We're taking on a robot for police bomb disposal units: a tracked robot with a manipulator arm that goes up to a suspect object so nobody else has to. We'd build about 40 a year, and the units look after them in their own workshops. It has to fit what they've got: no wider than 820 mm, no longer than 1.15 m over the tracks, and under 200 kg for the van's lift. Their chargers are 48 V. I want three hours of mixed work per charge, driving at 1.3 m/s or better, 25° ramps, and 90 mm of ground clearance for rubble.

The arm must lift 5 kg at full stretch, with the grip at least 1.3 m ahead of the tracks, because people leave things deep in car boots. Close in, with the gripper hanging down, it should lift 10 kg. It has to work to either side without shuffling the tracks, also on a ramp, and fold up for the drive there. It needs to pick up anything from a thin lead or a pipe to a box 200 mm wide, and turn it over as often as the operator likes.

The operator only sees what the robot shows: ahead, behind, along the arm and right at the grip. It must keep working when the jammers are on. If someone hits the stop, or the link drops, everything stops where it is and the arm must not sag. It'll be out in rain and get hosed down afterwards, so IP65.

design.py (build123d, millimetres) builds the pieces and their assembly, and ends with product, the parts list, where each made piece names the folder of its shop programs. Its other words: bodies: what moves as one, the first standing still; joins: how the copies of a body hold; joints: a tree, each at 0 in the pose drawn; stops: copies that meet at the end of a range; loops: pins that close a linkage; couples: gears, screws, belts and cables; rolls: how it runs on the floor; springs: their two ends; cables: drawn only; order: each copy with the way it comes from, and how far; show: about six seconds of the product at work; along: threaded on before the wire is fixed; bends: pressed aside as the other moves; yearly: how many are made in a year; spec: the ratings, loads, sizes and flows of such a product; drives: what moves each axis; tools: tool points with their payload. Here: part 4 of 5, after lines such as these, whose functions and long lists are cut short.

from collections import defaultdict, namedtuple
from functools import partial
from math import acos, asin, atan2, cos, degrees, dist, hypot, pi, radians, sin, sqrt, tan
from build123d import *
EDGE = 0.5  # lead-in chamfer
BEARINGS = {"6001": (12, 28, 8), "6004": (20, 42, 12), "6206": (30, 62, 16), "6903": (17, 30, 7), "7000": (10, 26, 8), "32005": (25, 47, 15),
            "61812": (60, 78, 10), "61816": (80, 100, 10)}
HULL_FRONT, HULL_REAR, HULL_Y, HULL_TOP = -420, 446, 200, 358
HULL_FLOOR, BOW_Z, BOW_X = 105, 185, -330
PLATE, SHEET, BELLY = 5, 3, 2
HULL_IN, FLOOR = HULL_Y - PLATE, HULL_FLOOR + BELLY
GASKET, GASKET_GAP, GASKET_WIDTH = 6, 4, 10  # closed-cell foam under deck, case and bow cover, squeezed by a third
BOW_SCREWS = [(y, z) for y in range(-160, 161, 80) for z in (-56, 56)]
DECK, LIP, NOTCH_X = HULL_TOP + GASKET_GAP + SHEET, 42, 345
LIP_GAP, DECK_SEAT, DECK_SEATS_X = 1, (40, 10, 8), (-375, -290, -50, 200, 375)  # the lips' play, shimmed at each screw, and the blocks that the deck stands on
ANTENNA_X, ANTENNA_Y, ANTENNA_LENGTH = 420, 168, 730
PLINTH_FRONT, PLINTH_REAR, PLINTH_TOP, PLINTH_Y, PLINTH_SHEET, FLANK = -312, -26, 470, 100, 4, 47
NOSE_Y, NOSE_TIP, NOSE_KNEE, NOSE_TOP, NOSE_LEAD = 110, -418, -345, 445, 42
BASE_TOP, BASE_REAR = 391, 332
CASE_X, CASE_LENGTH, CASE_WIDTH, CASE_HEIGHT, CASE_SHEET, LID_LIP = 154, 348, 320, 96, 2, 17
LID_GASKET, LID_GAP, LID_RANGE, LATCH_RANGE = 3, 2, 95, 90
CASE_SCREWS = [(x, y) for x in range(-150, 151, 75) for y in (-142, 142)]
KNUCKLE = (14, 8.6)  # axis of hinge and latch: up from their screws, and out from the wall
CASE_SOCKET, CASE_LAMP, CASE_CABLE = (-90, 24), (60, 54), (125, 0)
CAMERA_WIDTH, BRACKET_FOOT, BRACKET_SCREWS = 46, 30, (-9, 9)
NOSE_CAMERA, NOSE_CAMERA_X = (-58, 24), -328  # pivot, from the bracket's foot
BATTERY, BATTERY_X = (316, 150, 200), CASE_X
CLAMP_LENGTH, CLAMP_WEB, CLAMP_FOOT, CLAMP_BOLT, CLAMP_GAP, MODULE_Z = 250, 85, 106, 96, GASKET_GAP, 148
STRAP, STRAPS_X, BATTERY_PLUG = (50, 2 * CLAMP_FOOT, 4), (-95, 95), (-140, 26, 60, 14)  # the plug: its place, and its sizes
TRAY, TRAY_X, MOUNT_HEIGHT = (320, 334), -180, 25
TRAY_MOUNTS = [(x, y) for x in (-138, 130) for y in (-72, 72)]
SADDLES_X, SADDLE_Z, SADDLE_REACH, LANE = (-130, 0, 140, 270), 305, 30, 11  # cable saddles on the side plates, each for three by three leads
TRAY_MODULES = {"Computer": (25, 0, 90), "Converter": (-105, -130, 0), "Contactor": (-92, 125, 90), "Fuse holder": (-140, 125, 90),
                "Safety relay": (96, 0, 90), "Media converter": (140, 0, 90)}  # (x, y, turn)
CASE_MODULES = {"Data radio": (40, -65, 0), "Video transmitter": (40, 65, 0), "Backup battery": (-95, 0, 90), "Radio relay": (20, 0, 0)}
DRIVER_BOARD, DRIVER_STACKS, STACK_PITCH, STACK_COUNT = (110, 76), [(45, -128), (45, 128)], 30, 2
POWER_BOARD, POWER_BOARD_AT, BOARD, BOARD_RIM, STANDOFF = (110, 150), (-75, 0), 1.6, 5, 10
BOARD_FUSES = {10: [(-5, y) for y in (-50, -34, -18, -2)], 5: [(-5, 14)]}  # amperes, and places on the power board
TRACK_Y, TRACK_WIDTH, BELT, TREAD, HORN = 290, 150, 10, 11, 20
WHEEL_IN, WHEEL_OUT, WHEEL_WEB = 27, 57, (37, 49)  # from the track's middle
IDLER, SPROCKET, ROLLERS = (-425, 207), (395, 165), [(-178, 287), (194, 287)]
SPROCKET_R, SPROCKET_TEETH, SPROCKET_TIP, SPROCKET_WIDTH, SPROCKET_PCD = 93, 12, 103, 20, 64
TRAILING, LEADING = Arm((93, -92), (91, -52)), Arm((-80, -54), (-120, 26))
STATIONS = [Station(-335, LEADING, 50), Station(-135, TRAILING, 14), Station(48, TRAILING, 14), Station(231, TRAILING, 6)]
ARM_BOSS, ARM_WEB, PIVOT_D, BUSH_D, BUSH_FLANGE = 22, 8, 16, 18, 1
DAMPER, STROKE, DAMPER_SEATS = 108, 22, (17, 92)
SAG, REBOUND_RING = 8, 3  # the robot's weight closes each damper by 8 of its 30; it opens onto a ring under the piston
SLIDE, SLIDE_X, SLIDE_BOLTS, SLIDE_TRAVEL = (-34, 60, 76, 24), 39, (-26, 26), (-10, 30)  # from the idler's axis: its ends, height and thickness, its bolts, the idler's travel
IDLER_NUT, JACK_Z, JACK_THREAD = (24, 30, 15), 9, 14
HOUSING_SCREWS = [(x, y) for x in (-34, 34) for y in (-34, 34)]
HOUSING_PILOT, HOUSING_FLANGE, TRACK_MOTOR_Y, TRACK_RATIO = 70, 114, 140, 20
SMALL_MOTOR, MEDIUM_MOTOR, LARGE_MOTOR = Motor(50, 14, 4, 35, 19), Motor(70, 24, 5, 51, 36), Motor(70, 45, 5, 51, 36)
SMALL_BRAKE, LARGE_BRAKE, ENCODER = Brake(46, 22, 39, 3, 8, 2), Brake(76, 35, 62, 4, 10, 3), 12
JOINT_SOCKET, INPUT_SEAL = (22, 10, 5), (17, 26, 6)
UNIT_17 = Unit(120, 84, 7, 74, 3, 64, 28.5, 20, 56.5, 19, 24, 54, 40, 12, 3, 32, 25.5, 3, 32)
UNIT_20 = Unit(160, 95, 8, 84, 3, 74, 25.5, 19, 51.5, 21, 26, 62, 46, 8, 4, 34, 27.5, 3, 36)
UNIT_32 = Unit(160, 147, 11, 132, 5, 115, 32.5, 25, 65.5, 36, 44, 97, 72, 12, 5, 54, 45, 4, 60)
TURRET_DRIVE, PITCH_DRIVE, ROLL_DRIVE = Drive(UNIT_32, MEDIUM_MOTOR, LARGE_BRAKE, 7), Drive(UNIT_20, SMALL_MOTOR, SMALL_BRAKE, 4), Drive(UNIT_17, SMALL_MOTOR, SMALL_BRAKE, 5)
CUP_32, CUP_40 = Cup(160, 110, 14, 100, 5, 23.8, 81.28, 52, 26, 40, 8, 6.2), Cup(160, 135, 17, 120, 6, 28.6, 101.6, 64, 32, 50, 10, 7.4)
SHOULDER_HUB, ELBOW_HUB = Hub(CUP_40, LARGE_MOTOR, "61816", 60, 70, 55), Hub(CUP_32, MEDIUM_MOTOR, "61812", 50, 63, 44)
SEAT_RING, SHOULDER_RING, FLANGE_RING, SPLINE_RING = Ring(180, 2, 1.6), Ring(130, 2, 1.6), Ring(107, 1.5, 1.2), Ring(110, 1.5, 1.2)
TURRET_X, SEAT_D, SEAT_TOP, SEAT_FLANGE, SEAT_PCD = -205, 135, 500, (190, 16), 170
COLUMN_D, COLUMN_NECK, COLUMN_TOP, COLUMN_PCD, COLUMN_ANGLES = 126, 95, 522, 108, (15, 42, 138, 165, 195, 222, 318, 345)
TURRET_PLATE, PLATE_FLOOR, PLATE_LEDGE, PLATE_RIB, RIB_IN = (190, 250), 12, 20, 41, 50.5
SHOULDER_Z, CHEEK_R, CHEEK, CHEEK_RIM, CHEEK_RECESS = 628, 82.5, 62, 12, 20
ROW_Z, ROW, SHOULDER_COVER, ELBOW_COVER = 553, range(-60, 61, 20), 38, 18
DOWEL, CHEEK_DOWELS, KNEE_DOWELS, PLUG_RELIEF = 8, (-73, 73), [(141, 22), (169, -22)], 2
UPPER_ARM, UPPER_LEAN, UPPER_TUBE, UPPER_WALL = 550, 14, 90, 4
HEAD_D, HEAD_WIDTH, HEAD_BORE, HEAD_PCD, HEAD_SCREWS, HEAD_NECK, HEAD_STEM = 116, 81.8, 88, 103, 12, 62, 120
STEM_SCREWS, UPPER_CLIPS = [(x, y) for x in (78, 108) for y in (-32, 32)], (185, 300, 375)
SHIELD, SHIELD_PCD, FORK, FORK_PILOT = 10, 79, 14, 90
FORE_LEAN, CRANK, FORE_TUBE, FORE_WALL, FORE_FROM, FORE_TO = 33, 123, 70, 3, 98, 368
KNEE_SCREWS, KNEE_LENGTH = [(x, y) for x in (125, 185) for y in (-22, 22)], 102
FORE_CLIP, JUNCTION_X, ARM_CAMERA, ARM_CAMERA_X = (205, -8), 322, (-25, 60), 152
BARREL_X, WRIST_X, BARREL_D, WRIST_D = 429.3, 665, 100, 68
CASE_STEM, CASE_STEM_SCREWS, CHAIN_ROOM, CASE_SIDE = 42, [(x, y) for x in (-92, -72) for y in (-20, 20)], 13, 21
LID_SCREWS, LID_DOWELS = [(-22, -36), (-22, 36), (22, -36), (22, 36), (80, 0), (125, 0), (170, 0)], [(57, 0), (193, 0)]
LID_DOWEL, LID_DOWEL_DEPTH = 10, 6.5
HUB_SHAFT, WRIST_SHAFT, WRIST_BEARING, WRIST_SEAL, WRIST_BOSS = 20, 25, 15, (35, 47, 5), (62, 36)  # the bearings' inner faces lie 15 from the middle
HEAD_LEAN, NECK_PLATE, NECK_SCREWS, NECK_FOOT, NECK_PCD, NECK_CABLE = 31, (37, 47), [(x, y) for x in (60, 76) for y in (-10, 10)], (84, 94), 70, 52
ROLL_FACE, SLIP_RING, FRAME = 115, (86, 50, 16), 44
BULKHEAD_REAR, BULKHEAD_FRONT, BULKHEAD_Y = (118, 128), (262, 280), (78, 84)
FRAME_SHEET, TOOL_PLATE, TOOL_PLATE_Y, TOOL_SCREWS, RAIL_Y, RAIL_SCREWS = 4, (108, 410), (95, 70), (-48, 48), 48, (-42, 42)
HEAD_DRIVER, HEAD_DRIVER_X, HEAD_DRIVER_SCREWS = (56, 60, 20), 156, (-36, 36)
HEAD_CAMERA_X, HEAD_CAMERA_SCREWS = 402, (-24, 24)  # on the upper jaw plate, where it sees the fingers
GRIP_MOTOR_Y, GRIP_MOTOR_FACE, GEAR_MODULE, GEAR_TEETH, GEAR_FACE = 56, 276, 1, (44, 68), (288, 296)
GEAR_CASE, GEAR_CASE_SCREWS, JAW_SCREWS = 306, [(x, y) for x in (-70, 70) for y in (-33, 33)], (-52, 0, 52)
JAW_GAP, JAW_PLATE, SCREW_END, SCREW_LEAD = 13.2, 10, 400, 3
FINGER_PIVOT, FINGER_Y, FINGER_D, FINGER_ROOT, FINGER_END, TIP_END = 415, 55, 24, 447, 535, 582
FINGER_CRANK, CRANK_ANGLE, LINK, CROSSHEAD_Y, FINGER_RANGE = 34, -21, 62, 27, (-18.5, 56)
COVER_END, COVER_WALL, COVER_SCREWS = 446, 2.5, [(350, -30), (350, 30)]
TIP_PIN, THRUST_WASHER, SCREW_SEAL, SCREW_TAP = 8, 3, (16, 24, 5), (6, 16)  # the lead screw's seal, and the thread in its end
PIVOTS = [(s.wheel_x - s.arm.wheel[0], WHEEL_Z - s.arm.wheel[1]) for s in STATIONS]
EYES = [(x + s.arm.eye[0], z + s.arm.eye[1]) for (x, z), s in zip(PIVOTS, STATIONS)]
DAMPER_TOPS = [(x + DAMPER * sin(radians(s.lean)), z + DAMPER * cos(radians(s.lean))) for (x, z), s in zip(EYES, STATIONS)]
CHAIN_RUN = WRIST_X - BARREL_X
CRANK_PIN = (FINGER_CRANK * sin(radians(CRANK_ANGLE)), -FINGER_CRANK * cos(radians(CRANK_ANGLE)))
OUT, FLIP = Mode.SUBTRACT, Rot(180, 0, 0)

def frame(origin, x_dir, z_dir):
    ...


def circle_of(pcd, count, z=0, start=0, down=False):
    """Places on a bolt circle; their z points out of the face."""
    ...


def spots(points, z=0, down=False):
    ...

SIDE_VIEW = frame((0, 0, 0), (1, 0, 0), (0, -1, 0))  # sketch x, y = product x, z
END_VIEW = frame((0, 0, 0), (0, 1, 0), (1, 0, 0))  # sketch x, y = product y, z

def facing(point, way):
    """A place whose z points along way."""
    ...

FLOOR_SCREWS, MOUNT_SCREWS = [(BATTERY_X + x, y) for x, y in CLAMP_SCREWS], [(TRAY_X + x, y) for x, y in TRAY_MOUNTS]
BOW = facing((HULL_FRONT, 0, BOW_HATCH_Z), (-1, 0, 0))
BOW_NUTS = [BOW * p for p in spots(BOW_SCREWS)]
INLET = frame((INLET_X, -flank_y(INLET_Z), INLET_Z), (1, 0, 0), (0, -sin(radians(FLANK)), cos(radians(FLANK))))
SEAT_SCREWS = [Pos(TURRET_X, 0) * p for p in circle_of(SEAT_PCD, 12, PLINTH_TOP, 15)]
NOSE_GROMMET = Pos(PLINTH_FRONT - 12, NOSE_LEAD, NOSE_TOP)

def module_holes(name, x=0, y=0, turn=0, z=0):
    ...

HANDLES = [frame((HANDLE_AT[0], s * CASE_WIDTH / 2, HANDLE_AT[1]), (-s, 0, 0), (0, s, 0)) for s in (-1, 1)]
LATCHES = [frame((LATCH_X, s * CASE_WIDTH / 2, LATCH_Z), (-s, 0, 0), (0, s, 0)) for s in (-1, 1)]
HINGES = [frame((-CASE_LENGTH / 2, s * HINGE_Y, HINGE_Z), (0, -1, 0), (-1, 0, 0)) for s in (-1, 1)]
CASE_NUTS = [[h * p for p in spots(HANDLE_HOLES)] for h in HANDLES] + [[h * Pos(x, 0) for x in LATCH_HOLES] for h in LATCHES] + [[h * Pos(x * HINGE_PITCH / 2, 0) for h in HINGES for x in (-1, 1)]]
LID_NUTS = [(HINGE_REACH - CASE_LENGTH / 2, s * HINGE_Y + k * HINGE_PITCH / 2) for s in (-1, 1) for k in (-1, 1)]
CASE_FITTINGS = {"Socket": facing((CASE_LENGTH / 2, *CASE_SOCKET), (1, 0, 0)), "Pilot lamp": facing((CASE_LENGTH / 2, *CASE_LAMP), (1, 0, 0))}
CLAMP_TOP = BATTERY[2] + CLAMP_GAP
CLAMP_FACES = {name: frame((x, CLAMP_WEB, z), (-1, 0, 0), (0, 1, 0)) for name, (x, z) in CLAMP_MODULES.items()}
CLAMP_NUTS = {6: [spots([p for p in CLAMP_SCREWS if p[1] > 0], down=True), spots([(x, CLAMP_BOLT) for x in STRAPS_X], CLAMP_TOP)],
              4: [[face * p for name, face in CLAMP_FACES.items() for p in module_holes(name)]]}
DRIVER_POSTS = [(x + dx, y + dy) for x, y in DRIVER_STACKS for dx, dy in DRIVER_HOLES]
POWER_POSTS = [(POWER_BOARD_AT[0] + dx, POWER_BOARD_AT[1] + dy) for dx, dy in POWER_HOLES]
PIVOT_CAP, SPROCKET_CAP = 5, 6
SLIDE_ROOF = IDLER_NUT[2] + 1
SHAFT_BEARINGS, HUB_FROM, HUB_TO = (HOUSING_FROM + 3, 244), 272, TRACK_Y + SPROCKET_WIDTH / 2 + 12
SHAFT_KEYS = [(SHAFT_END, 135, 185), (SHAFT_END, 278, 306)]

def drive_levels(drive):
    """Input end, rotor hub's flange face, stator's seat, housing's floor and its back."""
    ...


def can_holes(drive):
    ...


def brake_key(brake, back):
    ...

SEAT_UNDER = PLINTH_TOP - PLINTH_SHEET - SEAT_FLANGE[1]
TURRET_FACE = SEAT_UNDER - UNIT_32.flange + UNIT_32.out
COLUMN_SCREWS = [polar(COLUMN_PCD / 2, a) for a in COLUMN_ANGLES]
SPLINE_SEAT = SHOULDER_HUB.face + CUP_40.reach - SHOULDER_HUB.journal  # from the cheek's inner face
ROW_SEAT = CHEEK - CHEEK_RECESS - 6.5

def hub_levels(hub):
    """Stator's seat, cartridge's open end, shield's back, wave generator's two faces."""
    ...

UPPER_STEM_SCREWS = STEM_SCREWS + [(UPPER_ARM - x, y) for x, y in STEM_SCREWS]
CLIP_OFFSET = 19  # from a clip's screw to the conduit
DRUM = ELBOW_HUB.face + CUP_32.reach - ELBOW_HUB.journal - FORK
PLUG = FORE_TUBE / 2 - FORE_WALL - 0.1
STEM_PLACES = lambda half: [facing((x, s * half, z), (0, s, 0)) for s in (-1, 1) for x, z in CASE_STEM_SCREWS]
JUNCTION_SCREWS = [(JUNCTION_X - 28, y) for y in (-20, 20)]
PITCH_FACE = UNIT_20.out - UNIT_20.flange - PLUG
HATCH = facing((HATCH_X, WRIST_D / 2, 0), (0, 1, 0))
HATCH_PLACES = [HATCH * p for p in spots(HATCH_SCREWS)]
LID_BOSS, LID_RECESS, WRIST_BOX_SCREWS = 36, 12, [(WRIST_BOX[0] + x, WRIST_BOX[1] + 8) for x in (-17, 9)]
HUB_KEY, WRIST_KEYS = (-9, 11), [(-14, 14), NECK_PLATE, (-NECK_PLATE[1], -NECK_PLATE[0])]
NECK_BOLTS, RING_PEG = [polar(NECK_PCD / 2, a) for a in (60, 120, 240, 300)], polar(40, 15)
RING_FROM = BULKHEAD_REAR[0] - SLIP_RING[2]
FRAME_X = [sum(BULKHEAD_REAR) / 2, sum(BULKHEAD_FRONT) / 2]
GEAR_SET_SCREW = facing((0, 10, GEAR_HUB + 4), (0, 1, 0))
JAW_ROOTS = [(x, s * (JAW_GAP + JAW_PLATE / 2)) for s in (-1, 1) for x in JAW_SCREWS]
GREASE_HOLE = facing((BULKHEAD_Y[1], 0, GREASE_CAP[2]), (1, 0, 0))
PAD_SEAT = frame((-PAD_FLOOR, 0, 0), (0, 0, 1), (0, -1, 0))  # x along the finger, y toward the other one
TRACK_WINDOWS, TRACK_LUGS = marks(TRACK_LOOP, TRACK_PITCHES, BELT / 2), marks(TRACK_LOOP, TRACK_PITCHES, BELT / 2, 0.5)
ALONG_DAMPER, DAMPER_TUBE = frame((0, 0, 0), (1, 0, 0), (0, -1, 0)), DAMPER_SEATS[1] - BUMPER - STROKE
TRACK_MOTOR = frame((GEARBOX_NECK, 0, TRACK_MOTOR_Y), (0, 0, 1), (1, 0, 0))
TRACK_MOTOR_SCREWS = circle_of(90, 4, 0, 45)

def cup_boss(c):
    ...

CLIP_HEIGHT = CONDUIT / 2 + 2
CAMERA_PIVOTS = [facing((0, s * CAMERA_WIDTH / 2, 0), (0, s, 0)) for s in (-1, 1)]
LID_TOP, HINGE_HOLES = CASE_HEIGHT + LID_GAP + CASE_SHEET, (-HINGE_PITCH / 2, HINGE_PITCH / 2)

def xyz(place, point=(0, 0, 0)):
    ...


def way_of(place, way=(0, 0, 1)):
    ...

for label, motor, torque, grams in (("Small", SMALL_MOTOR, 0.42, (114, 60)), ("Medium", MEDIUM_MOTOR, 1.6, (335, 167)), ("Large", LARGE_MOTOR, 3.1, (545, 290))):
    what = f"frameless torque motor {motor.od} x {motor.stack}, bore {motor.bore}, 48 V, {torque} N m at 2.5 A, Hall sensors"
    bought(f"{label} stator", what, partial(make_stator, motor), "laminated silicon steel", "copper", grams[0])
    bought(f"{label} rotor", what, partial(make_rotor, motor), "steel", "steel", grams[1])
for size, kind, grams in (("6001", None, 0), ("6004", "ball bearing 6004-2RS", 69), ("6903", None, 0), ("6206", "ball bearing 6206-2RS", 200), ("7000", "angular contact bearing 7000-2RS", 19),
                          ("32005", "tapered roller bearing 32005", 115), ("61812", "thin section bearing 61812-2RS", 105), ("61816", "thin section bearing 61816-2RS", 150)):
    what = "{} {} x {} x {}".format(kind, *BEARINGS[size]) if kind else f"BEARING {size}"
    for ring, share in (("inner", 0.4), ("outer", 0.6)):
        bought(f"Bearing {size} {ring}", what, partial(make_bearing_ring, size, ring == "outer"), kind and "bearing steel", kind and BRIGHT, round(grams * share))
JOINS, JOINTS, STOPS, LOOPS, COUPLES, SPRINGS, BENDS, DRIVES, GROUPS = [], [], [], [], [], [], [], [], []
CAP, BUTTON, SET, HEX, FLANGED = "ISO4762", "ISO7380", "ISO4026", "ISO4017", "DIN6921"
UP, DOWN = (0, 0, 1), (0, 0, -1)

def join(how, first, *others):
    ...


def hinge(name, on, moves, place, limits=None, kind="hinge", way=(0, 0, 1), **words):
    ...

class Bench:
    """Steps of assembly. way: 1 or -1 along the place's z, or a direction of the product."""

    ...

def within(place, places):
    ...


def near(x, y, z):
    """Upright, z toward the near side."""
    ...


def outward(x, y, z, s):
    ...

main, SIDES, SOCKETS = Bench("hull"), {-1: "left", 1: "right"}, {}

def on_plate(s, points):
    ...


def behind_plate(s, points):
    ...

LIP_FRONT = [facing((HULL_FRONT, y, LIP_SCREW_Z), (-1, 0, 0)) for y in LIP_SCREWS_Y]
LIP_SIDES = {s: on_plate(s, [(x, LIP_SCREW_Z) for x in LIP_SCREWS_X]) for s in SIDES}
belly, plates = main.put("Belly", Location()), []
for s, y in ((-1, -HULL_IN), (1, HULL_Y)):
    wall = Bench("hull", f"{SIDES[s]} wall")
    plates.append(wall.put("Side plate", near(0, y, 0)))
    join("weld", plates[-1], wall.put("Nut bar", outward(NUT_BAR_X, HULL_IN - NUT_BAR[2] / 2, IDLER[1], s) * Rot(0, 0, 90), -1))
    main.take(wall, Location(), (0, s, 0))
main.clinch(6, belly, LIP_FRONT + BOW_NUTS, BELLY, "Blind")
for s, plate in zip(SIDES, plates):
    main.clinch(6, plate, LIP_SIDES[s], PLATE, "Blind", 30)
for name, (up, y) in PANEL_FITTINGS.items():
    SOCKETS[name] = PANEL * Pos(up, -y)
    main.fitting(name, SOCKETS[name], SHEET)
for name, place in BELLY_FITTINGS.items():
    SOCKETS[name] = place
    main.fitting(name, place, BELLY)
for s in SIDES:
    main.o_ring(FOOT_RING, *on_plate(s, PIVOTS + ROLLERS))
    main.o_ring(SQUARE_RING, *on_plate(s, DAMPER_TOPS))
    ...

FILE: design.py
# Track drives
for s, side in SIDES.items():
    axis, shaft_body, rotor_body = outward(SPROCKET[0], 0, SPROCKET[1], s), f"{side} sprocket", f"{side} track rotor"
    seated = [angle for _, _, angle, circle in TRACK_WINDOWS if circle == 1]
    turned, servo = axis * Rot(0, 0, -s * seated[len(seated) // 2]), axis * TRACK_MOTOR
    drive = Bench("hull", f"{side} track drive")
    gearbox = drive.step([drive.copy("Track gearbox", axis), drive.copy("Track gearbox output", turned, shaft_body), drive.copy("Track gearbox input", servo * FLIP, rotor_body)], axis)
    motor = drive.unit(servo, [("Track motor", None), ("Track motor rotor", rotor_body)], -1)
    drive.screws(CAP, 6, 20, [servo * p * Pos(0, 0, -10) * FLIP for p in TRACK_MOTOR_SCREWS])
    main.take(drive, axis, path=[[0, -s * 40, 0], [-150, 0, 0], [0, 0, 300]])
    SOCKETS[f"{side} track motor"] = servo * Pos(0, 0, -160) * facing((0, s * 36, 0), (0, s, 0))
    spindle, carrier = Bench(shaft_body, f"{side} shaft"), Bench("hull", f"{side} housing")
    piece = spindle.put("Sprocket shaft", turned)
    rings = [spindle.bearing("6206", axis * Pos(0, 0, z), shaft_body, "hull", way) for z, way in zip(SHAFT_BEARINGS, (-1, 1))]
    spindle.key(turned, SHAFT_KEYS[0][0], 8, *SHAFT_KEYS[0][1:])
    housing = carrier.put("Bearing housing", axis)
    carrier.take(spindle, axis, -1)
    join("press", piece, *[r[0] for r in rings])
    join("press", housing, *[r[1] for r in rings], carrier.put("Sprocket shaft seal", axis * Pos(0, 0, SHAFT_BEARINGS[1] + 19)))
    carrier.key(turned, SHAFT_KEYS[1][0], 8, *SHAFT_KEYS[1][1:], shaft_body)
    main.o_ring(FLANGE_RING, axis * Pos(0, 0, HULL_Y))
    main.take(carrier, axis)
    main.screws(CAP, 8, 30, within(axis, spots(HOUSING_SCREWS, HULL_Y + 10)), sealing=True)
    wheel = Bench(shaft_body, f"{side} sprocket wheel")
    wheel.put("Sprocket", turned * Pos(0, 0, TRACK_Y))
    wheel.put("Sprocket hub", turned)
    wheel.screws(CAP, 6, 20, within(turned, circle_of(SPROCKET_PCD, 6, HUB_TO - 6.5, 30)))
    main.take(wheel, axis)
    main.put("Sprocket cap", axis * Pos(0, 0, HUB_TO), body=shaft_body)
    main.screws(BUTTON, 8, 20, [axis], HUB_TO + SPROCKET_CAP, shaft_body)
    hinge(f"{side} track", "hull", shaft_body, near(SPROCKET[0], s * TRACK_Y, SPROCKET[1]))
    hinge(rotor_body, "hull", rotor_body, servo)
    COUPLES.append({"follows": rotor_body, "drive": f"{side} track", "ratio": s * TRACK_RATIO, "between": [gearbox[2], gearbox[1]], "unit": True})
    DRIVES.append({"joint": f"{side} track", "by": motor, "rated": 50, "peak": 140, "speed": 900, "brake": True})


def swing(station, pivot, top, closed):
    """How far the arm turns, seen from the near side, until its damper has closed by so much."""
    arm, base = hypot(*station.arm.eye), dist(pivot, top)
    corner = lambda length: degrees(acos((arm**2 + base**2 - length**2) / (2 * arm * base)))
    return round(corner(DAMPER) - corner(DAMPER - closed), 2) * (1 if station.arm is TRAILING else -1)

# Idlers, rollers and wheel stations
for s, side in SIDES.items():
    track, rolling = f"Track-{(s + 3) // 2}", []
    slide, root = Bench("hull", f"{side} slide"), on_plate(s, [IDLER])[0]
    jack = root * facing((0, 0, JACK_Z), (1, 0, 0))
    slide.put("Idler slide", root)
    slide.put("Idler nut", root * Pos(0, 0, SLIDE_ROOF - IDLER_NUT[2] / 2), -1)
    slide.put("Jack nut", jack * Pos(0, 0, SLIDE[1]))
    slide.screws(HEX, 8, 65, [jack], IDLER_NUT[0] / 2 + 65)
    main.take(slide, root)
    main.screws(CAP, 10, 30, within(root, spots([(SLIDE_X, y) for y in SLIDE_BOLTS], SLIDE[3] - 10.5)))
    main.put("Idler axle", root)
    for name, body, (x, z) in (("Idler", f"{side} idler", IDLER), *[("Return roller", f"{side} roller {n}", at) for n, at in enumerate(ROLLERS, 1)]):
        at, bench = outward(x, TRACK_Y, z, s), Bench(body, f"{body} set")
        wheel = bench.put(name, at)
        join("press", wheel, *[bench.bearing("6004", at * face * Pos(0, 0, WHEEL_WEB[0]), "hull", body)[1] for face in (Location(), FLIP)])
        main.take(bench, at)
        cap, screw = ("Idler cap", (CAP, 10, 150)) if name == "Idler" else ("Hub cap", (BUTTON, 8, 25))  # the idler's bolt is slackened while the jack screw sets the tension
        main.put(cap, at * Pos(0, 0, WHEEL_WEB[1]))
        main.screws(*screw, [at], WHEEL_WEB[1] + 13)
        hinge(body, "hull", body, near(x, s * TRACK_Y, z))
        rolling.append((body, wheel))
    for n, (station, pivot, eye, top) in enumerate(zip(STATIONS, PIVOTS, EYES, DAMPER_TOPS), 1):
        arm_body, wheel_body, tube_body, rod_body = (f"{side} {part} {n}" for part in ("arm", "wheel", "damper", "rod"))
        at, hanging = near(pivot[0], s * TRACK_Y, pivot[1]), near(top[0], s * TRACK_Y, top[1]) * Rot(0, 0, -station.lean)
        axle_at, bench = at * Pos(*station.arm.wheel), Bench(arm_body, f"{side} station {n}")
        arm = bench.put("Trailing arm" if station.arm is TRAILING else "Leading arm", at)
        join("press", arm, *[bench.put("Pivot bush", at * face * Pos(0, 0, ARM_BOSS)) for face in (Location(), FLIP)])
        axle = bench.put("Wheel axle", axle_at, body=wheel_body)
        for face in (Location(), FLIP):
            inner, outer = bench.bearing("6004", axle_at * face * Pos(0, 0, ARM_BOSS - BEARINGS["6004"][2]), wheel_body, arm_body)
            join("press", axle, inner)
            join("press", arm, outer)
        coil = hanging * ALONG_DAMPER * Pos(0, 0, DAMPER_SEATS[0])
        parts = (("Damper tube", hanging, tube_body), ("Damper rod", hanging, rod_body), ("Damper bumper", hanging, rod_body), ("Damper spring", coil, tube_body),
                 ("Rebound ring", hanging, tube_body), ("Damper adjuster", hanging * facing((0, 2 - DAMPER_SEATS[0], -16 * s), (0, 0, -s)), tube_body))
        tube, rod, bumper, spring, rebound, _ = bench.step([bench.copy(*part) for part in parts], hanging, way_of(hanging, (0, 1, 0)))
        bench.put("Shoulder screw", at * Pos(*station.arm.eye, ARM_WEB))
        for face in (Location(), FLIP):
            bench.put("Wheel spacer", axle_at * face, body=wheel_body)
            rolling.append((wheel_body, bench.put("Road wheel", axle_at * face, body=wheel_body)))
            bench.put("Hub cap", axle_at * face * Pos(0, 0, WHEEL_WEB[1]), body=wheel_body)
            bench.screws(BUTTON, 8, 25, [axle_at * face], WHEEL_WEB[1] + 13, wheel_body)
        hung_low = {"turn": {"at": xyz(at), "axis": way_of(at), "angle": 25}} if station.arm is LEADING else {}  # its damper swings up between the idler's rims
        main.take(bench, at, (0, s, 0), **hung_low)
        end = outward(pivot[0], TRACK_Y + ARM_BOSS + BUSH_FLANGE + 0.1, pivot[1], s)
        main.put("Pivot cap", end)
        main.screws(BUTTON, 8, 20, [end], PIVOT_CAP)
        main.put("Shoulder screw", outward(top[0], TRACK_Y + ARM_WEB, top[1], s))
        droop, bump = (swing(station, pivot, top, closed) for closed in (-SAG, STROKE))  # a wheel that drops into a dip takes the rubber track along
        hinge(arm_body, "hull", arm_body, at, sorted((droop, bump)))
        hinge(wheel_body, arm_body, wheel_body, axle_at)
        hinge(tube_body, "hull", tube_body, hanging)
        hinge(rod_body, tube_body, rod_body, hanging, (-SAG, STROKE), "slide", (0, 1, 0))
        LOOPS.append({"between": [rod_body, arm_body], "at": [eye[0], s * TRACK_Y, eye[1]], "axis": [0, -1, 0]})
        SPRINGS.append({"copy": spring, "from": [tube_body, xyz(coil)], "to": [rod_body, xyz(coil, (0, 0, DAMPER_SEATS[1] - DAMPER_SEATS[0]))]})
        STOPS += [{"joint": arm_body, "at": bump, "between": [tube, bumper]}, {"joint": arm_body, "at": droop, "between": [rod, rebound]}]
        BENDS += [[f"Bump stop-{s + 1 + n // 2}", arm]] * (n % 2 == 0)
    COUPLES += [{"follows": body, "drive": f"{side} track", "between": [wheel, f"Sprocket-{(s + 3) // 2}"], "belt": track} for body, wheel in dict(rolling).items()]

# The battery's bay, with the track drivers
BAY = Pos(BATTERY_X, 0, FLOOR + SHEET)
main.put("Battery tray", BAY * Pos(0, 0, -SHEET), path=[[0, 0, 5], [-250, 0, 0], [0, 0, 300]])
for s, side in SIDES.items():
    at, bench = BAY * Rot(0, 0, 90 - 90 * s), Bench("hull", f"{side} battery clamp")
    channel = bench.put("Battery clamp", at)
    for d, faces in CLAMP_NUTS.items():
        for face in faces:
            bench.clinch(d, channel, within(at, face), SHEET)
    join("glue", channel, bench.put("Battery liner", at * near(0, CLAMP_WEB - SHEET, MODULE_Z), travel=20))
    for name, face in CLAMP_FACES.items():
        SOCKETS[f"{side} {name}"] = bench.module(name, at * face)
    main.take(bench, at, path=[[0, -s * 30, 0], [0, 0, 300]])
main.screws(BUTTON, 6, 12, spots(FLOOR_SCREWS, HULL_FLOOR, True), sealing=True)

# The electronics are lowered into the open tub and wired from above, with their fuses toward the bow hatch
TRAY_AT, rack = Pos(TRAY_X, 0, FLOOR + MOUNT_HEIGHT), Bench("hull", "electronics")
tray = rack.put("Electronics tray", TRAY_AT)
join("press", tray, *rack.several("Board standoff", within(TRAY_AT, spots(DRIVER_POSTS + POWER_POSTS)), -1))
rack.clinch(4, tray, within(TRAY_AT, [p for name, place in TRAY_MODULES.items() for p in module_holes(name, *place, SHEET)]), SHEET)
for name, (x, y, turn) in TRAY_MODULES.items():
    SOCKETS[name] = rack.module(name, TRAY_AT * Pos(x, y, SHEET) * Rot(0, 0, turn))
POWER_AT = TRAY_AT * Pos(*POWER_BOARD_AT, STANDOFF)
fused = Bench("hull", "power board group")
join("glue", fused.put("Power board", POWER_AT), *[fuse for amps, at in BOARD_FUSES.items() for fuse in fused.several(f"Board fuse {amps} A", within(POWER_AT, spots(at, BOARD)))])  # soldered
rack.take(fused, POWER_AT)
rack.screws(CAP, 3, 8, within(TRAY_AT, spots(POWER_POSTS, STANDOFF + BOARD)))
for level in range(STACK_COUNT):
    z = STANDOFF + level * STACK_PITCH
    rack.several("Arm driver board", within(TRAY_AT, spots(DRIVER_STACKS, z)))
    if level < STACK_COUNT - 1:
        rack.several("Stack standoff", within(TRAY_AT, spots(DRIVER_POSTS, z + BOARD)))
rack.screws(CAP, 3, 8, within(TRAY_AT, spots(DRIVER_POSTS, z + BOARD)))
main.several("Rubber mount", spots(MOUNT_SCREWS, FLOOR))
main.screws(BUTTON, 6, 8, spots(MOUNT_SCREWS, HULL_FLOOR, True), sealing=True)
main.take(rack, TRAY_AT, travel=260)
main.screws(BUTTON, 6, 10, within(TRAY_AT, spots(TRAY_MOUNTS, SHEET)))
for s, plate in zip(SIDES, plates):
    join("glue", plate, *main.several("Cable saddle", behind_plate(s, [(x, SADDLE_Z) for x in SADDLES_X]), travel=20))


def brake_and_encoder(bench, place, brake, back, spindle, rotor_body):
    label, at = "Small" if brake is SMALL_BRAKE else "Large", place * Pos(0, 0, back) * FLIP
    bench.key(place, brake.bore, brake.key, *brake_key(brake, back), rotor_body)
    bench.unit(at, [(f"{label} brake", None), (f"{label} brake disc", rotor_body)])
    encoder, hub = bench.unit(at * Pos(0, 0, brake.length), [(f"{label} encoder", None), (f"{label} encoder hub", rotor_body)])
    join("glue", spindle, hub)
    bench.screws(*((CAP, 3, 30) if brake is SMALL_BRAKE else (BUTTON, 4, 45)), within(at, circle_of(brake.pcd, 3, brake.length + 1, -90)))
    return encoder


def hollow_drive(mount, name, drive, size, place, output_body):
    """Builds the drive and screws it to the piece on the bench; gives its motor, and its reducer's input and output."""
    (end, face, stator_z, _, back), u, label = drive_levels(drive), drive.unit, "Small" if drive.motor is SMALL_MOTOR else "Medium"
    rotor_body, bench, case = f"{name.lower()} rotor", Bench(mount.body, f"{name.lower()} drive"), Bench(mount.body, f"{name.lower()} stator")
    _, output, wave = bench.unit(place, [(f"Reducer {size} housing", None), (f"Reducer {size} output", output_body), (f"Reducer {size} input", rotor_body)])
    hub = bench.put(f"{name} rotor hub", place, -1, rotor_body)
    bench.screws(CAP, u.end_screw, 10, within(place, circle_of(u.end_pcd, 6, end - 5, down=True)), body=rotor_body)
    rotor = bench.put(f"{label} rotor", place * Pos(0, 0, stator_z), -1, rotor_body)
    housing, stator = case.put(f"{name} drive housing", place), case.put(f"{label} stator", place * Pos(0, 0, stator_z))
    join("glue", hub, rotor)
    join("glue", housing, stator)
    bench.take(case, place, -1)
    brake_and_encoder(bench, place, drive.brake, back, hub, rotor_body)
    mount.take(bench, place, -1)
    mount.screws(CAP, u.screw, 30 if drive is TURRET_DRIVE else 20, within(place, circle_of(u.pcd, 12, -drive.flange, down=True)))
    if drive is not TURRET_DRIVE:
        mount.put(f"{name} can", place, -1)
        for hole in can_holes(drive):
            mount.screws(BUTTON, 3, 8, [place * hole], 1.55)
    hinge(rotor_body, mount.body, rotor_body, place)
    return [stator, rotor], [wave, output]


def geared(name, rotor, ratio, between):
    COUPLES.append({"follows": rotor, "drive": name, "ratio": ratio, "between": between, "unit": True})


# The deck, TIG welded, with the turret drive
deck = Bench("hull", "deck")
sheet, plinth = deck.put("Deck", Location()), deck.put("Plinth", Location())
ends = [deck.put("Plinth end", Pos(x, 0) * END_VIEW, UP) for x in (PLINTH_FRONT, PLINTH_REAR - PLINTH_SHEET)]
hood, bow = Bench("hull", "case base group"), Bench("hull", "nose group")
base, nose = hood.put("Case base", Location()), bow.put("Nose", Location())
hood.clinch(6, base, spots([(CASE_X + x, y) for x, y in CASE_SCREWS], BASE_TOP), SHEET)
bow.clinch(5, nose, spots([(NOSE_CAMERA_X, y) for y in BRACKET_SCREWS], NOSE_TOP), SHEET, "Blind")
deck.take(hood, Location())
deck.take(bow, Location())
base_end, nose_cheeks = deck.put("Case base end", Pos(BASE_REAR, 0) * END_VIEW, UP), deck.several("Nose cheek", [near(0, y, 0) for y in (-NOSE_Y, NOSE_Y + SHEET)], UP)
join("weld", sheet, plinth, *ends, base, base_end, nose, *nose_cheeks)
join("weld", plinth, *ends)
join("weld", base, ends[1], base_end)
join("weld", nose, ends[0], *nose_cheeks)
deck.put("Nose grommet", NOSE_GROMMET)
deck.fitting("Conduit plug", INLET, PLINTH_SHEET)
ANTENNAS = [Pos(ANTENNA_X, s * ANTENNA_Y, DECK) for s in SIDES]
for at in ANTENNAS:
    deck.fitting("Antenna", at, SHEET)
TURRET, slewing = Pos(TURRET_X, 0), Bench("hull", "turret seat")
TURRET_UNIT = TURRET * Pos(0, 0, SEAT_UNDER - UNIT_32.flange)
join("press", slewing.put("Turret seat", TURRET), slewing.put("Turret seal", TURRET * Pos(0, 0, SEAT_TOP - 13)))
motor, reducer = hollow_drive(slewing, "Turret", TURRET_DRIVE, 32, TURRET_UNIT, "turret")
slewing.o_ring(SEAT_RING, TURRET * Pos(0, 0, PLINTH_TOP - PLINTH_SHEET - SEAT_RING.room))
deck.take(slewing, TURRET, -1)
deck.screws(BUTTON, 6, 12, SEAT_SCREWS, sealing=True)
main.put("Deck gasket", Pos(0, 0, HULL_TOP - (GASKET - GASKET_GAP) / 2))
main.take(deck, Location())
for places, length in ((LIP_SIDES[-1], 16), (LIP_SIDES[1], 16), (LIP_FRONT, 12)):
    main.several("Lip shim", [frame(p.position, UP, way_of(p)) for p in places], DOWN, travel=30)
    main.screws(BUTTON, 6, length, places, LIP_GAP + SHEET)
for s in SIDES:
    main.put("Track", near(0, s * TRACK_Y, 0), in_place="wound")  # an endless band, levered on with the idler slid back
hinge("turret", "hull", "turret", TURRET * Pos(0, 0, COLUMN_TOP), (-205, 145))  # as far as the conduit's loop reaches
geared("turret", "turret rotor", -UNIT_32.ratio, reducer)
DRIVES.append({"joint": "turret", "by": motor, "rated": 137, "peak": 372, "speed": 9.6, "brake": True})

# The battery goes in through the hatch under the case, and is strapped down from above
main.put("Battery", BAY, travel=320)
for n, x in enumerate(STRAPS_X, 1):
    at, bench = BAY * Pos(x, 0, CLAMP_TOP), Bench("hull", f"battery strap {n}")
    join("glue", bench.put("Battery strap", at), bench.put("Battery pad", at * FLIP))
    main.take(bench, at)
    main.screws(BUTTON, 6, 12, within(at, spots([(0, -CLAMP_BOLT), (0, CLAMP_BOLT)], STRAP[2])))
main.gasket("Bow gasket", BOW, BOW_SCREWS)
main.put("Bow cover", BOW * Pos(0, 0, GASKET_GAP))
main.screws(BUTTON, 6, 16, BOW_NUTS, GASKET_GAP + SHEET)


def camera(bench, name, foot, pivot, tilt):
    bench.put(f"{name} bracket", foot)
    bench.screws(BUTTON, 5, 12 if name == "Nose camera" else 16, within(foot, spots([(0, y) for y in BRACKET_SCREWS], SHEET)))
    at = Pos((foot * Pos(pivot[0], 0, pivot[1])).position) * Rot(0, tilt, 0)
    bench.put(name, at, way_of(foot))
    for p in CAMERA_PIVOTS:
        bench.screws(BUTTON, 5, 12, [at * p], SHEET)
    return at


NOSE_CAMERA_AT = camera(main, "Nose camera", Pos(NOSE_CAMERA_X, 0, NOSE_TOP), NOSE_CAMERA, -30)

# The deck case; its ends and those of its lid are TIG welded all along, and dressed flush
CASE, box, top = Pos(CASE_X, 0, BASE_TOP + GASKET_GAP), Bench("hull", "case"), Bench("lid", "lid group")
shell, case_ends = box.put("Case", CASE), [box.put(name, CASE, (s, 0, 0)) for name, s in (("Case front", -1), ("Case rear", 1))]
join("weld", shell, *case_ends)
for wall in CASE_NUTS:
    box.clinch(4, case_ends[0] if wall is CASE_NUTS[-1] else shell, within(CASE, wall), CASE_SHEET, "Blind")
box.clinch(4, shell, within(CASE, [p for name, at in CASE_MODULES.items() for p in module_holes(name, *at, CASE_SHEET)]), CASE_SHEET)
box.put("Case grommet", CASE * Pos(*CASE_CABLE, CASE_SHEET))
for name, place in CASE_FITTINGS.items():
    SOCKETS[name] = CASE * place
    box.fitting(name, SOCKETS[name], CASE_SHEET)
for name, (x, y, turn) in CASE_MODULES.items():
    SOCKETS[name] = box.module(name, CASE * Pos(x, y, CASE_SHEET) * Rot(0, 0, turn))
main.gasket("Case gasket", Pos(CASE_X, 0, BASE_TOP), CASE_SCREWS)
main.take(box, CASE)
main.screws(BUTTON, 6, 16, within(CASE, spots(CASE_SCREWS, CASE_SHEET)))
LID = CASE * Pos(0, 0, LID_TOP)
lid = top.put("Case lid", LID * FLIP)
join("weld", lid, *[top.put("Lid end", LID * FLIP * Rot(0, 0, 90 - 90 * s), (s, 0, 0)) for s in (-1, 1)])
top.clinch(4, lid, within(LID, spots(LID_NUTS)), CASE_SHEET, "Blind")
join("glue", lid, top.put("Lid gasket", LID * Pos(0, 0, -CASE_SHEET) * FLIP))
main.take(top, LID)
knuckles = [main.unit(CASE * at, [("Hinge base", None), ("Hinge leaf", "lid")]) for at in HINGES]
main.screws(BUTTON, 4, 8, within(LID, spots(LID_NUTS)), 1.5, "lid")
for side, handle, at in zip(SIDES.values(), HANDLES, LATCHES):
    main.put("Case handle", CASE * handle)
    latch = main.unit(CASE * at, [("Latch base", None), ("Latch lever", f"{side} latch")])
    hinge(f"{side} latch", "hull", f"{side} latch", CASE * at * Pos(0, *KNUCKLE), (0, LATCH_RANGE), way=(1, 0, 0), holds_by=latch)
    STOPS += [{"joint": f"{side} latch", "at": 0, "between": [latch[1], lid]}, {"joint": f"{side} latch", "at": LATCH_RANGE, "between": latch}]
for wall in CASE_NUTS:
    main.screws(BUTTON, 4, 8, within(CASE, wall), 1.5)
hinge("lid", "hull", "lid", CASE * HINGES[0] * Pos(0, *KNUCKLE), (0, LID_RANGE), way=(1, 0, 0), holds_by="hand", after={f"{side} latch": LATCH_RANGE for side in SIDES.values()})
STOPS += [{"joint": "lid", "at": 0, "between": ["Lid gasket-1", shell]}, {"joint": "lid", "at": LID_RANGE, "between": knuckles[0]}]

# The arm's frames: x along the link, z toward the near side
SHOULDER = near(TURRET_X, 0, SHOULDER_Z)
UPPER = SHOULDER * Rot(0, 0, 90 - UPPER_LEAN)
FORE = Pos((UPPER * Pos(UPPER_ARM, 0)).position) * SIDE_VIEW * Rot(0, 0, 270 - FORE_LEAN)
TUBE, BARREL = FORE * Pos(0, -CRANK), FORE * Pos(BARREL_X, -CRANK)
WRIST = FORE * Pos(WRIST_X, -CRANK) * Rot(0, 0, FORE_LEAN - HEAD_LEAN)
ACROSS = WRIST * frame((0, 0, 0), (0, 0, 1), (1, 0, 0))
FLAT = ACROSS * frame((0, 0, 0), (0, 0, 1), (0, 1, 0))
SHOULDER_AT, ELBOW_AT = UPPER * FLIP, UPPER * Pos(UPPER_ARM, 0) * Rot(0, 0, 180) * FLIP

# Turret
main.body = "turret"
main.put("Turret column", TURRET)
main.screws(CAP, 5, 18, within(TURRET, circle_of(UNIT_32.face_pcd, 12, TURRET_FACE + 10)))
main.put("Turret plate", TURRET * Pos(0, 0, COLUMN_TOP))
main.screws(CAP, 6, 20, within(TURRET, spots(COLUMN_SCREWS, COLUMN_TOP + PLATE_FLOOR - 6.5)))


def cheek(s):
    at, bench = frame((TURRET_X, s * SHOULDER_HUB.journal, SHOULDER_Z), (-s, 0, 0), (0, s, 0)), Bench("turret", f"{SIDES[s]} cheek")
    piece, (inner, outer) = bench.put("Cheek", at), bench.bearing("61816", at, "upper arm", "turret", -1)
    join("press", piece, outer)
    join("press", "Shoulder cartridge-1" if s > 0 else "Shoulder end cap-1", inner)
    pins = main.dowels(DOWEL, 20, within(at, spots([(k, ROW_Z - SHOULDER_Z) for k in CHEEK_DOWELS], RIB_IN - SHOULDER_HUB.journal)), "Turret plate-1")
    join("press", pins[0], piece)
    main.take(bench, at)
    main.screws(CAP, 6, 45, within(at, spots([(k, ROW_Z - SHOULDER_Z) for k in ROW], ROW_SEAT)))
    return at * Pos(0, 0, SPLINE_SEAT)


def joint_head(name, hub, place):
    """A head of the upper arm with its motor cartridge."""
    (stator_z, end, back, _, _), label, rotor_body = hub_levels(hub), "Large" if hub.motor is LARGE_MOTOR else "Medium", f"{name.lower()} rotor"
    bench, spindle, head = Bench("upper arm", f"{name.lower()} motor"), Bench(rotor_body, f"{name.lower()} shaft"), Bench("upper arm", f"{name.lower()} head")
    case = bench.put(f"{name} cartridge", place)
    join("press", case, bench.put("Input seal", place * Pos(0, 0, hub.wall + 7.5 + INPUT_SEAL[2]) * FLIP))  # keeps the reducer's grease off motor and brake
    stator = bench.put(f"{label} stator", place * Pos(0, 0, stator_z - hub.motor.stack), -1)
    piece, rotor = spindle.put(f"{name} motor shaft", place), spindle.put(f"{label} rotor", place * Pos(0, 0, stator_z) * FLIP)
    front, rear = spindle.bearing("6903", place * Pos(0, 0, hub.wall), rotor_body, "upper arm"), spindle.bearing("6001", place * Pos(0, 0, end - 5), rotor_body, "upper arm", -1)
    bench.take(spindle, place, -1)
    shield = bench.put("Motor shield", place * Pos(0, 0, end), -1)
    bench.screws(CAP, 3, 16, within(place, circle_of(SHIELD_PCD, 4, back + 3.3, 45, down=True)))
    join("glue", case, stator)
    join("glue", piece, rotor)
    join("press", piece, front[0], rear[0])
    join("press", case, front[1])
    join("press", shield, rear[1])
    encoder = brake_and_encoder(bench, place, LARGE_BRAKE, back, piece, rotor_body)
    join("glue", encoder, bench.put("Joint socket", place * Pos(0, 0, back - LARGE_BRAKE.length - ENCODER) * FLIP))
    head.put("Joint head", place)
    head.take(bench, place)
    head.put(f"{name} end cap", place * FLIP)
    for face in (place, place * FLIP):
        head.screws(CAP, 5, 25 if hub is SHOULDER_HUB else 16, within(face, circle_of(HEAD_PCD, HEAD_SCREWS, hub.journal - 6.3, 15)))
    hinge(rotor_body, "upper arm", rotor_body, place)
    return head, [stator, rotor]


def cup_set(bench, name, hub, size, place, spline_at, spline_body):
    c, (_, _, _, low, top), rotor_body = hub.cup, hub_levels(hub), f"{name} rotor"
    flexspline = bench.put(f"Flexspline {size}", place * Pos(0, 0, low), body="upper arm")
    bench.screws(CAP, c.boss_screw, 2 * c.boss_screw, within(place, circle_of(c.boss_pcd, 8, hub.face + cup_boss(c))), body="upper arm")
    spline = bench.put(f"Circular spline {size}", spline_at, body=spline_body)
    bench.key(place, 14, 5, low + 4, low + 16, rotor_body)
    generator = bench.put(f"Wave generator {size}", place * Pos(0, 0, low), body=rotor_body)
    bench.put("Shaft cap", place * Pos(0, 0, top), body=rotor_body)
    bench.screws(BUTTON, 5, 16, [place], top + 4, rotor_body)
    return [generator, spline if spline_body == "forearm" else flexspline]


def clip(bench, place, length=8):
    bench.put("Conduit clip", place)
    bench.screws(BUTTON, 4, length, [place], 3)
    return place * Pos(0, -CLIP_OFFSET, CLIP_HEIGHT)


def tee(name, place):
    """On a joint's axis: the conduit turns it, and the joint's own cable leaves through its stem."""
    main.unit(place, [("Tee stem", None), ("Tee", name)])
    hinge(name, main.body, name, place, slack=True)
    return place


# Upper arm and shoulder
far_seat, upper = cheek(1), Bench("upper arm", "upper arm group")
upper.put("Upper arm tube", UPPER)
motors = {}
for name, hub, at in (("Shoulder", SHOULDER_HUB, SHOULDER_AT), ("Elbow", ELBOW_HUB, ELBOW_AT)):
    head, motors[name] = joint_head(name, hub, at)
    upper.take(head, at, way_of(at, (-1, 0, 0)))
walls = [upper.put("Collar plate", UPPER * Rot(turn, 0, 0) * Pos(0, 0, UPPER_TUBE / 2)) for turn in (-90, 90)]
walls.append(upper.put("Elbow rim", UPPER * Rot(90, 0, 0) * Pos(UPPER_ARM, 0, UPPER_TUBE / 2) * Rot(0, 0, 180)))
join("glue", "Upper arm tube-1", "Joint head-1", "Joint head-2", *walls)
for face in (UPPER, UPPER * FLIP):
    upper.screws(BUTTON, 8, 20, within(face, spots(UPPER_STEM_SCREWS, UPPER_TUBE / 2)))
upper_clips = [clip(upper, UPPER * Pos(x, CLIP_OFFSET - 10, UPPER_TUBE / 2)) for x in UPPER_CLIPS]
main.take(upper, UPPER, path=[[0, -70, 0], [0, 0, 300]])
near_seat = cheek(-1)
reducer = cup_set(main, "shoulder", SHOULDER_HUB, 40, SHOULDER_AT, far_seat * Rot(0, 0, 15), "turret")
for at, length in ((far_seat * Pos(0, 0, CUP_40.width), 35), (near_seat, 20)):
    main.o_ring(SHOULDER_RING, at)
    main.put("Shoulder cover", at)
    main.screws(CAP, 6, length, within(at, circle_of(CUP_40.pcd, 12, 6, 15)), sealing=True)
main.put("Screw plug", far_seat * Pos(0, 0, CUP_40.width + SHOULDER_COVER))  # for greasing the reducer
SHOULDER_TEE = tee("shoulder tee", near_seat * Pos(0, 0, SHOULDER_COVER) * Rot(0, 0, 45))
# Each range is the joint's own; the controller keeps the arm off the hull, the case and the floor
hinge("shoulder", "turret", "upper arm", SHOULDER, (-114.5 + UPPER_LEAN, 114.5 + UPPER_LEAN))
geared("shoulder", "shoulder rotor", CUP_40.ratio + 1, reducer)
DRIVES.append({"joint": "shoulder", "by": motors["Shoulder"], "rated": 349, "peak": 750, "speed": 9.6, "brake": True})


def wrist_bearing(bench, piece, face):
    """One of a pair, back to back."""
    _, outer = bench.bearing("32005", face * Pos(0, 0, WRIST_BEARING), "wrist", "forearm")
    join("press", piece, outer, bench.put("Wrist seal", face * Pos(0, 0, WRIST_BOSS[1] - WRIST_SEAL[2])))


# Chain case with the wrist's pitch drive
wrist, lid, axle = Bench("forearm", "chain case group"), Bench("forearm", "chain lid group"), Bench("wrist", "wrist shaft group")

PITCH_UNIT, AXIS = BARREL * Pos(0, 0, PITCH_FACE - UNIT_20.out) * Rot(0, 0, 180), BARREL * Pos(CHAIN_RUN, 0)
case = wrist.put("Chain case", BARREL)
wrist_bearing(wrist, case, AXIS * FLIP)
motor, reducer = hollow_drive(wrist, "Pitch", PITCH_DRIVE, 20, PITCH_UNIT, "pitch output")
wrist.put("Pitch output hub", BARREL, body="pitch output")
wrist.screws(CAP, 4, 10, within(BARREL, circle_of(UNIT_20.face_pcd, 8, -CHAIN_ROOM - 4.9)), body="pitch output")
wrist.key(BARREL, HUB_SHAFT, 6, *HUB_KEY, "pitch output")
driver = wrist.put("Drive sprocket", BARREL, body="pitch output")
wrist.put("Shaft cap", BARREL * Pos(0, 0, CHAIN_ROOM), body="pitch output")
wrist.screws(BUTTON, 5, 16, [BARREL], CHAIN_ROOM + 4, "pitch output")
axle.put("Wrist shaft", WRIST)
axle.key(WRIST, WRIST_SHAFT, 8, *WRIST_KEYS[0])
driven = axle.put("Wrist sprocket", WRIST)
wrist.take(axle, WRIST)
chain = wrist.put("Chain", BARREL, in_place="wound")
wrist_bearing(lid, lid.put("Chain lid", BARREL), AXIS)
lid_pins = wrist.dowels(LID_DOWEL, 16, within(BARREL, spots(LID_DOWELS, CHAIN_ROOM - 10)), case)
join("press", lid_pins[1], "Chain lid-1")
wrist.take(lid, BARREL)
wrist.screws(CAP, 4, 12, within(BARREL, spots(LID_SCREWS, CASE_SIDE - 5)))
wrist.put("Chain hatch", BARREL * HATCH)
wrist.screws(BUTTON, 3, 8, within(BARREL, HATCH_PLACES), SHEET)
wrist.put("Wrist box", BARREL * Pos(0, 0, LID_BOSS))
wrist.screws(CAP, 4, 16, within(BARREL, spots(WRIST_BOX_SCREWS, LID_BOSS + 8)))
for face, keyed, z in ((WRIST, WRIST_KEYS[1], NECK_PLATE[0]), (WRIST * FLIP, WRIST_KEYS[2], -NECK_PLATE[1])):
    wrist.put("Wrist spacer", face, body="wrist")
    wrist.key(WRIST, WRIST_SHAFT, 8, *keyed, "wrist")
    wrist.put("Neck plate", WRIST * Pos(0, 0, z), way_of(face), "wrist")
    wrist.put("Shaft cap", face * Pos(0, 0, NECK_PLATE[1]), body="wrist")
    wrist.screws(BUTTON, 5, 16, [face], NECK_PLATE[1] + 4, "wrist")
hinge("wrist", "forearm", "wrist", WRIST, (-120 + HEAD_LEAN - FORE_LEAN, 95 + HEAD_LEAN - FORE_LEAN))
hinge("pitch output", "forearm", "pitch output", BARREL)
COUPLES.append({"follows": "pitch output", "drive": "wrist", "between": [driver, driven], "belt": chain})
geared("pitch output", "pitch rotor", -UNIT_20.ratio, reducer)
DRIVES.append({"joint": "wrist", "by": motor, "rated": 48, "peak": 110, "speed": 7.2, "brake": True})

# Forearm and elbow
main.body = "forearm"
forks = {1: FORE * Pos(0, 0, -ELBOW_HUB.journal), -1: FORE * Pos(0, 0, ELBOW_HUB.journal)}
drum, near_cover = FORE * FLIP * Pos(0, 0, ELBOW_HUB.journal + FORK), FORE * Pos(0, 0, ELBOW_HUB.journal + FORK)
for s, name in ((1, "Far fork plate"), (-1, "Near fork plate")):
    bench, face = Bench("forearm", f"{SIDES[s]} fork"), forks[s] * (FLIP if s > 0 else Location())
    piece = bench.put(name, forks[s])
    if s > 0:
        bench.o_ring(FLANGE_RING, drum)
        piece = bench.put("Spline drum", drum)
    inner, outer = bench.bearing("61812", face, "upper arm", "forearm", -1)
    join("press", piece, outer)
    join("press", "Elbow cartridge-1" if s > 0 else "Elbow end cap-1", inner)
    main.take(bench, face)
fore = Bench("forearm", "forearm group")
join("glue", fore.put("Forearm tube", TUBE), fore.put("Knee block", TUBE, way_of(TUBE, (-1, 0, 0))), case)
fore.take(wrist, TUBE, way_of(TUBE, (1, 0, 0)))
for half in (slice(0, 4), slice(4, 8)):
    fore.screws(BUTTON, 6, 16, within(BARREL, STEM_PLACES(FORE_TUBE / 2)[half]))
JUNCTION = TUBE * Pos(JUNCTION_X, 0, FORE_TUBE / 2)
fore.put("Junction box", JUNCTION)
fore.screws(BUTTON, 3, 6, within(TUBE, spots(JUNCTION_SCREWS, FORE_TUBE / 2 + 3)))
main.take(fore, TUBE, way_of(TUBE, (0, -1, 0)))
for face, fork in ((Location(), "Near fork plate-1"), (FLIP, "Far fork plate-1")):
    main.dowels(DOWEL, 45, [TUBE * Pos(x, y) * face * Pos(0, 0, PLUG - 15) for x, y in KNEE_DOWELS], fork, "Knee block-1")
    main.screws(CAP, 6, 40, within(TUBE * face, spots(KNEE_SCREWS, ELBOW_HUB.journal + FORK - 6.5)))
reducer = cup_set(main, "elbow", ELBOW_HUB, 32, ELBOW_AT, drum * Pos(0, 0, DRUM), "forearm")
main.o_ring(SPLINE_RING, drum * Pos(0, 0, DRUM + 7))
main.put("Far elbow cover", drum * Pos(0, 0, DRUM + CUP_32.width))
main.screws(CAP, 5, 60, within(drum, circle_of(CUP_32.pcd, 12, DRUM + CUP_32.width + 12)), sealing=True)
main.o_ring(FLANGE_RING, near_cover)
main.put("Near elbow cover", near_cover)
main.screws(BUTTON, 5, 12, within(near_cover, circle_of(CUP_32.pcd, 6, 4)), sealing=True)
ELBOW_TEE = tee("elbow tee", near_cover * Pos(0, 0, ELBOW_COVER) * Rot(0, 0, -85))
fore_clip = clip(main, near_cover * Pos(FORE_CLIP[0], FORE_CLIP[1] - CRANK + CLIP_OFFSET), 12)
ARM_CAMERA_AT = camera(main, "Arm camera", TUBE * frame((ARM_CAMERA_X, -FORE_TUBE / 2, 0), (1, 0, 0), (0, -1, 0)), ARM_CAMERA, 14)
COUPLING = TUBE * facing((644, 73, 62), (0.92, 0.38, -0.1))  # hangs in the wrist's cable loop
main.put("Cable coupling", COUPLING, way_of(TUBE))
hinge("elbow", "upper arm", "forearm", FORE, (FORE_LEAN - UPPER_LEAN - 220, FORE_LEAN - UPPER_LEAN))
geared("elbow", "elbow rotor", -CUP_32.ratio - 1, reducer)
DRIVES.append({"joint": "elbow", "by": motors["Elbow"], "rated": 178, "peak": 420, "speed": 9.6, "brake": True})


def crosshead_x(angle):
    """Where the crosshead's pins stand when the fingers are turned out by this angle."""
    x, y = FINGER_PIVOT + FINGER_CRANK * sin(radians(CRANK_ANGLE + angle)), FINGER_Y - FINGER_CRANK * cos(radians(CRANK_ANGLE + angle))
    return x - sqrt(LINK**2 - (y - CROSSHEAD_Y) ** 2)


# Gripper
jaws, slider, front = Bench("head", "jaws"), Bench("crosshead", "slider"), Bench("head", "gripper")
CROSSHEAD, SIDES_OF_HEAD = FLAT * Pos(crosshead_x(0), 0), {"left": Location(), "right": FLIP}
screw, nut = slider.step([slider.copy("Lead screw", ACROSS, "lead screw"), slider.copy("Lead nut", ACROSS * Pos(0, 0, crosshead_x(0) - 12))], ACROSS)
crosshead = slider.put("Crosshead", CROSSHEAD, way_of(ACROSS))
slider.screws(CAP, 4, 16, within(ACROSS, spots([(x, 0) for x in (-16.5, 16.5)], crosshead_x(0) - 17, True)))
join("press", jaws.put("Gear case", ACROSS), jaws.put("Screw seal", ACROSS * Pos(0, 0, GEAR_CASE - EDGE - SCREW_SEAL[2])), jaws.put("Grease cap", ACROSS * GREASE_HOLE))
jaws.take(slider, ACROSS)
levers = []
for side, face in SIDES_OF_HEAD.items():
    pivot, pin, bench = FLAT * face * Pos(FINGER_PIVOT, FINGER_Y), CROSSHEAD * face * Pos(0, CROSSHEAD_Y), Bench(f"{side} finger", f"{side} finger group")
    levers.append(bench.put("Finger lever", pivot))
    rod = pivot * facing((FINGER_ROOT - FINGER_PIVOT, 0, 0), (1, 0, 0))
    finger = bench.put("Finger", rod)
    join("press", levers[-1], finger, bench.put("Link pin", pivot * Pos(*CRANK_PIN, -11.5)))
    join("glue", finger, bench.put("Finger pad", rod * PAD_SEAT, way_of(rod, (-1, 0, 0)), travel=20))
    if side == "left":
        end = rod * Pos(0, 0, FINGER_END - FINGER_ROOT)
        join("press", finger, bench.put("Probe tip", end), bench.put("Tip pin", end * facing((0, -11, -TIP_PIN), (0, 1, 0))))
    join("press", crosshead, jaws.put("Link pin", pin * Pos(0, 0, -11.5), body="crosshead"))
    jaws.take(bench, rod)
    slant = degrees(asin((FINGER_Y + CRANK_PIN[1] - CROSSHEAD_Y) / LINK))
    jaws.put("Finger link", pin * Rot(0, 0, slant), body=f"{side} link")
    hinge(f"{side} finger", "head", f"{side} finger", pivot)
    hinge(f"{side} link", "crosshead", f"{side} link", pin)
    LOOPS.append({"between": [f"{side} link", f"{side} finger"], "at": xyz(pivot, (*CRANK_PIN, 0)), "axis": way_of(pivot)})
jaw_plates = [jaws.put("Jaw plate", FLAT * face * Pos(0, 0, JAW_GAP)) for face in SIDES_OF_HEAD.values()]
jaws.screws(CAP, 4, 14, within(ACROSS, spots(JAW_ROOTS, GEAR_FACE[1] + 6, True)))
for pin in jaws.several("Finger pin", within(FLAT, spots([(FINGER_PIVOT, s * FINGER_Y) for s in (-1, 1)], -22.5))):
    join("press", pin, *jaw_plates)
jaws.key(ACROSS, 10, 3, GEAR_FACE[1] - 12, GEAR_FACE[1] - 2, "lead screw")
wheel = jaws.put("Screw gear", ACROSS, -1, "lead screw")
bulkhead, GRIP_MOTOR_AT = front.put("Front bulkhead", ACROSS), ACROSS * Pos(GRIP_MOTOR_Y, 0, GRIP_MOTOR_FACE)
for z, way in ((BULKHEAD_FRONT[0], -1), (BULKHEAD_FRONT[1] - 8, 1)):
    inner, outer = front.bearing("7000", ACROSS * Pos(0, 0, z), "lead screw", "head", way)
    join("press", screw, inner)
    join("press", bulkhead, outer)
    if way < 0:
        front.put("Bearing spacer", ACROSS * Pos(0, 0, z + BEARINGS["7000"][2]), body="lead screw")
MESH = Rot(0, 0, 180 / GEAR_TEETH[0])
motor = front.step([front.copy("Grip motor", GRIP_MOTOR_AT), front.copy("Grip gearbox", GRIP_MOTOR_AT), front.copy("Grip motor shaft", GRIP_MOTOR_AT * MESH, "grip motor")], ACROSS, -1)[1:]
front.screws(CAP, 3, 10, within(GRIP_MOTOR_AT, circle_of(28, 4, BULKHEAD_FRONT[1] - GRIP_MOTOR_FACE, 45)))
pinion = front.put("Motor gear", ACROSS * Pos(GRIP_MOTOR_Y, 0) * MESH, body="grip motor")
front.screws(SET, 4, 6, [ACROSS * Pos(GRIP_MOTOR_Y, 0) * MESH * GEAR_SET_SCREW], body="grip motor")
front.take(jaws, ACROSS)
front.screws(CAP, 5, 30, within(ACROSS, spots(GEAR_CASE_SCREWS, GEAR_CASE - 9)))
front.put("Thrust washer", ACROSS * Pos(0, 0, BULKHEAD_FRONT[0]) * FLIP, body="lead screw")
front.screws(BUTTON, *SCREW_TAP, [ACROSS * Pos(0, 0, BULKHEAD_FRONT[0]) * FLIP], THRUST_WASHER, "lead screw")
front.put("Gripper cover", FLAT, way_of(ACROSS))
for face in SIDES_OF_HEAD.values():
    front.screws(BUTTON, 4, 12, within(FLAT * face, spots(COVER_SCREWS, JAW_GAP + JAW_PLATE + 4)))
HEAD_CAMERA = FLAT * Pos(HEAD_CAMERA_X, 0, JAW_GAP + JAW_PLATE)
front.put("Head camera", HEAD_CAMERA)
front.screws(CAP, 4, 10, within(HEAD_CAMERA, spots([(0, y) for y in HEAD_CAMERA_SCREWS], 3)))
GRIP_RANGE = [round(crosshead_x(a) - crosshead_x(0), 1) for a in FINGER_RANGE]
hinge("grip", "head", "crosshead", CROSSHEAD, GRIP_RANGE, "slide", (1, 0, 0))
hinge("lead screw", "head", "lead screw", ACROSS * Pos(0, 0, GEAR_FACE[0]))
hinge("grip motor", "head", "grip motor", GRIP_MOTOR_AT)
geared("grip", "lead screw", -360 / SCREW_LEAD, [screw, nut])
COUPLES.append({"follows": "grip motor", "drive": "lead screw", "ratio": -GEAR_TEETH[1] / GEAR_TEETH[0], "between": [pinion, wheel]})
DRIVES.append({"joint": "grip", "by": motor, "rated": 3200, "peak": 6000, "speed": 1.9, "brake": True})

# Head with the roll drive
head, ROLL_UNIT = Bench("head", "head group"), ACROSS * Pos(0, 0, ROLL_FACE + UNIT_17.out) * FLIP * Rot(0, 0, 180)
head.put("Rear bulkhead", ACROSS)
motor, reducer = hollow_drive(head, "Roll", ROLL_DRIVE, 17, ROLL_UNIT, "wrist")
ring = head.unit(ACROSS * Pos(0, 0, RING_FROM), [("Slip ring stator", "wrist"), ("Slip ring rotor", None)], -1)
join("glue", head.put("Roll flange", ACROSS, -1, "wrist"), ring[0])
head.screws(CAP, 3, 14, within(ACROSS, circle_of(UNIT_17.face_pcd, 12, ROLL_FACE - 8.5, down=True)), body="wrist")
head.put("Neck", ACROSS, -1, "wrist")
head.screws(CAP, 5, 16, within(ACROSS, spots(NECK_BOLTS, NECK_FOOT[0], True)), body="wrist")
head.put("Tool plate", FLAT * FLIP * Pos(0, 0, FRAME))
head.take(front, ACROSS)
head.put("Top rail", FLAT * Pos(0, 0, FRAME))
for face, across in ((FLAT * FLIP, TOOL_SCREWS), (FLAT, RAIL_SCREWS)):
    head.screws(BUTTON, 4, 14, within(face, spots([(x, y) for x in FRAME_X for y in across], FRAME + FRAME_SHEET)))
HEAD_DRIVER_AT = FLAT * Pos(HEAD_DRIVER_X, 0, FRAME + FRAME_SHEET)
head.put("Head driver", HEAD_DRIVER_AT)
head.screws(BUTTON, 4, 8, within(HEAD_DRIVER_AT, spots([(0, y) for y in HEAD_DRIVER_SCREWS], 3)))
main.take(head, ACROSS)
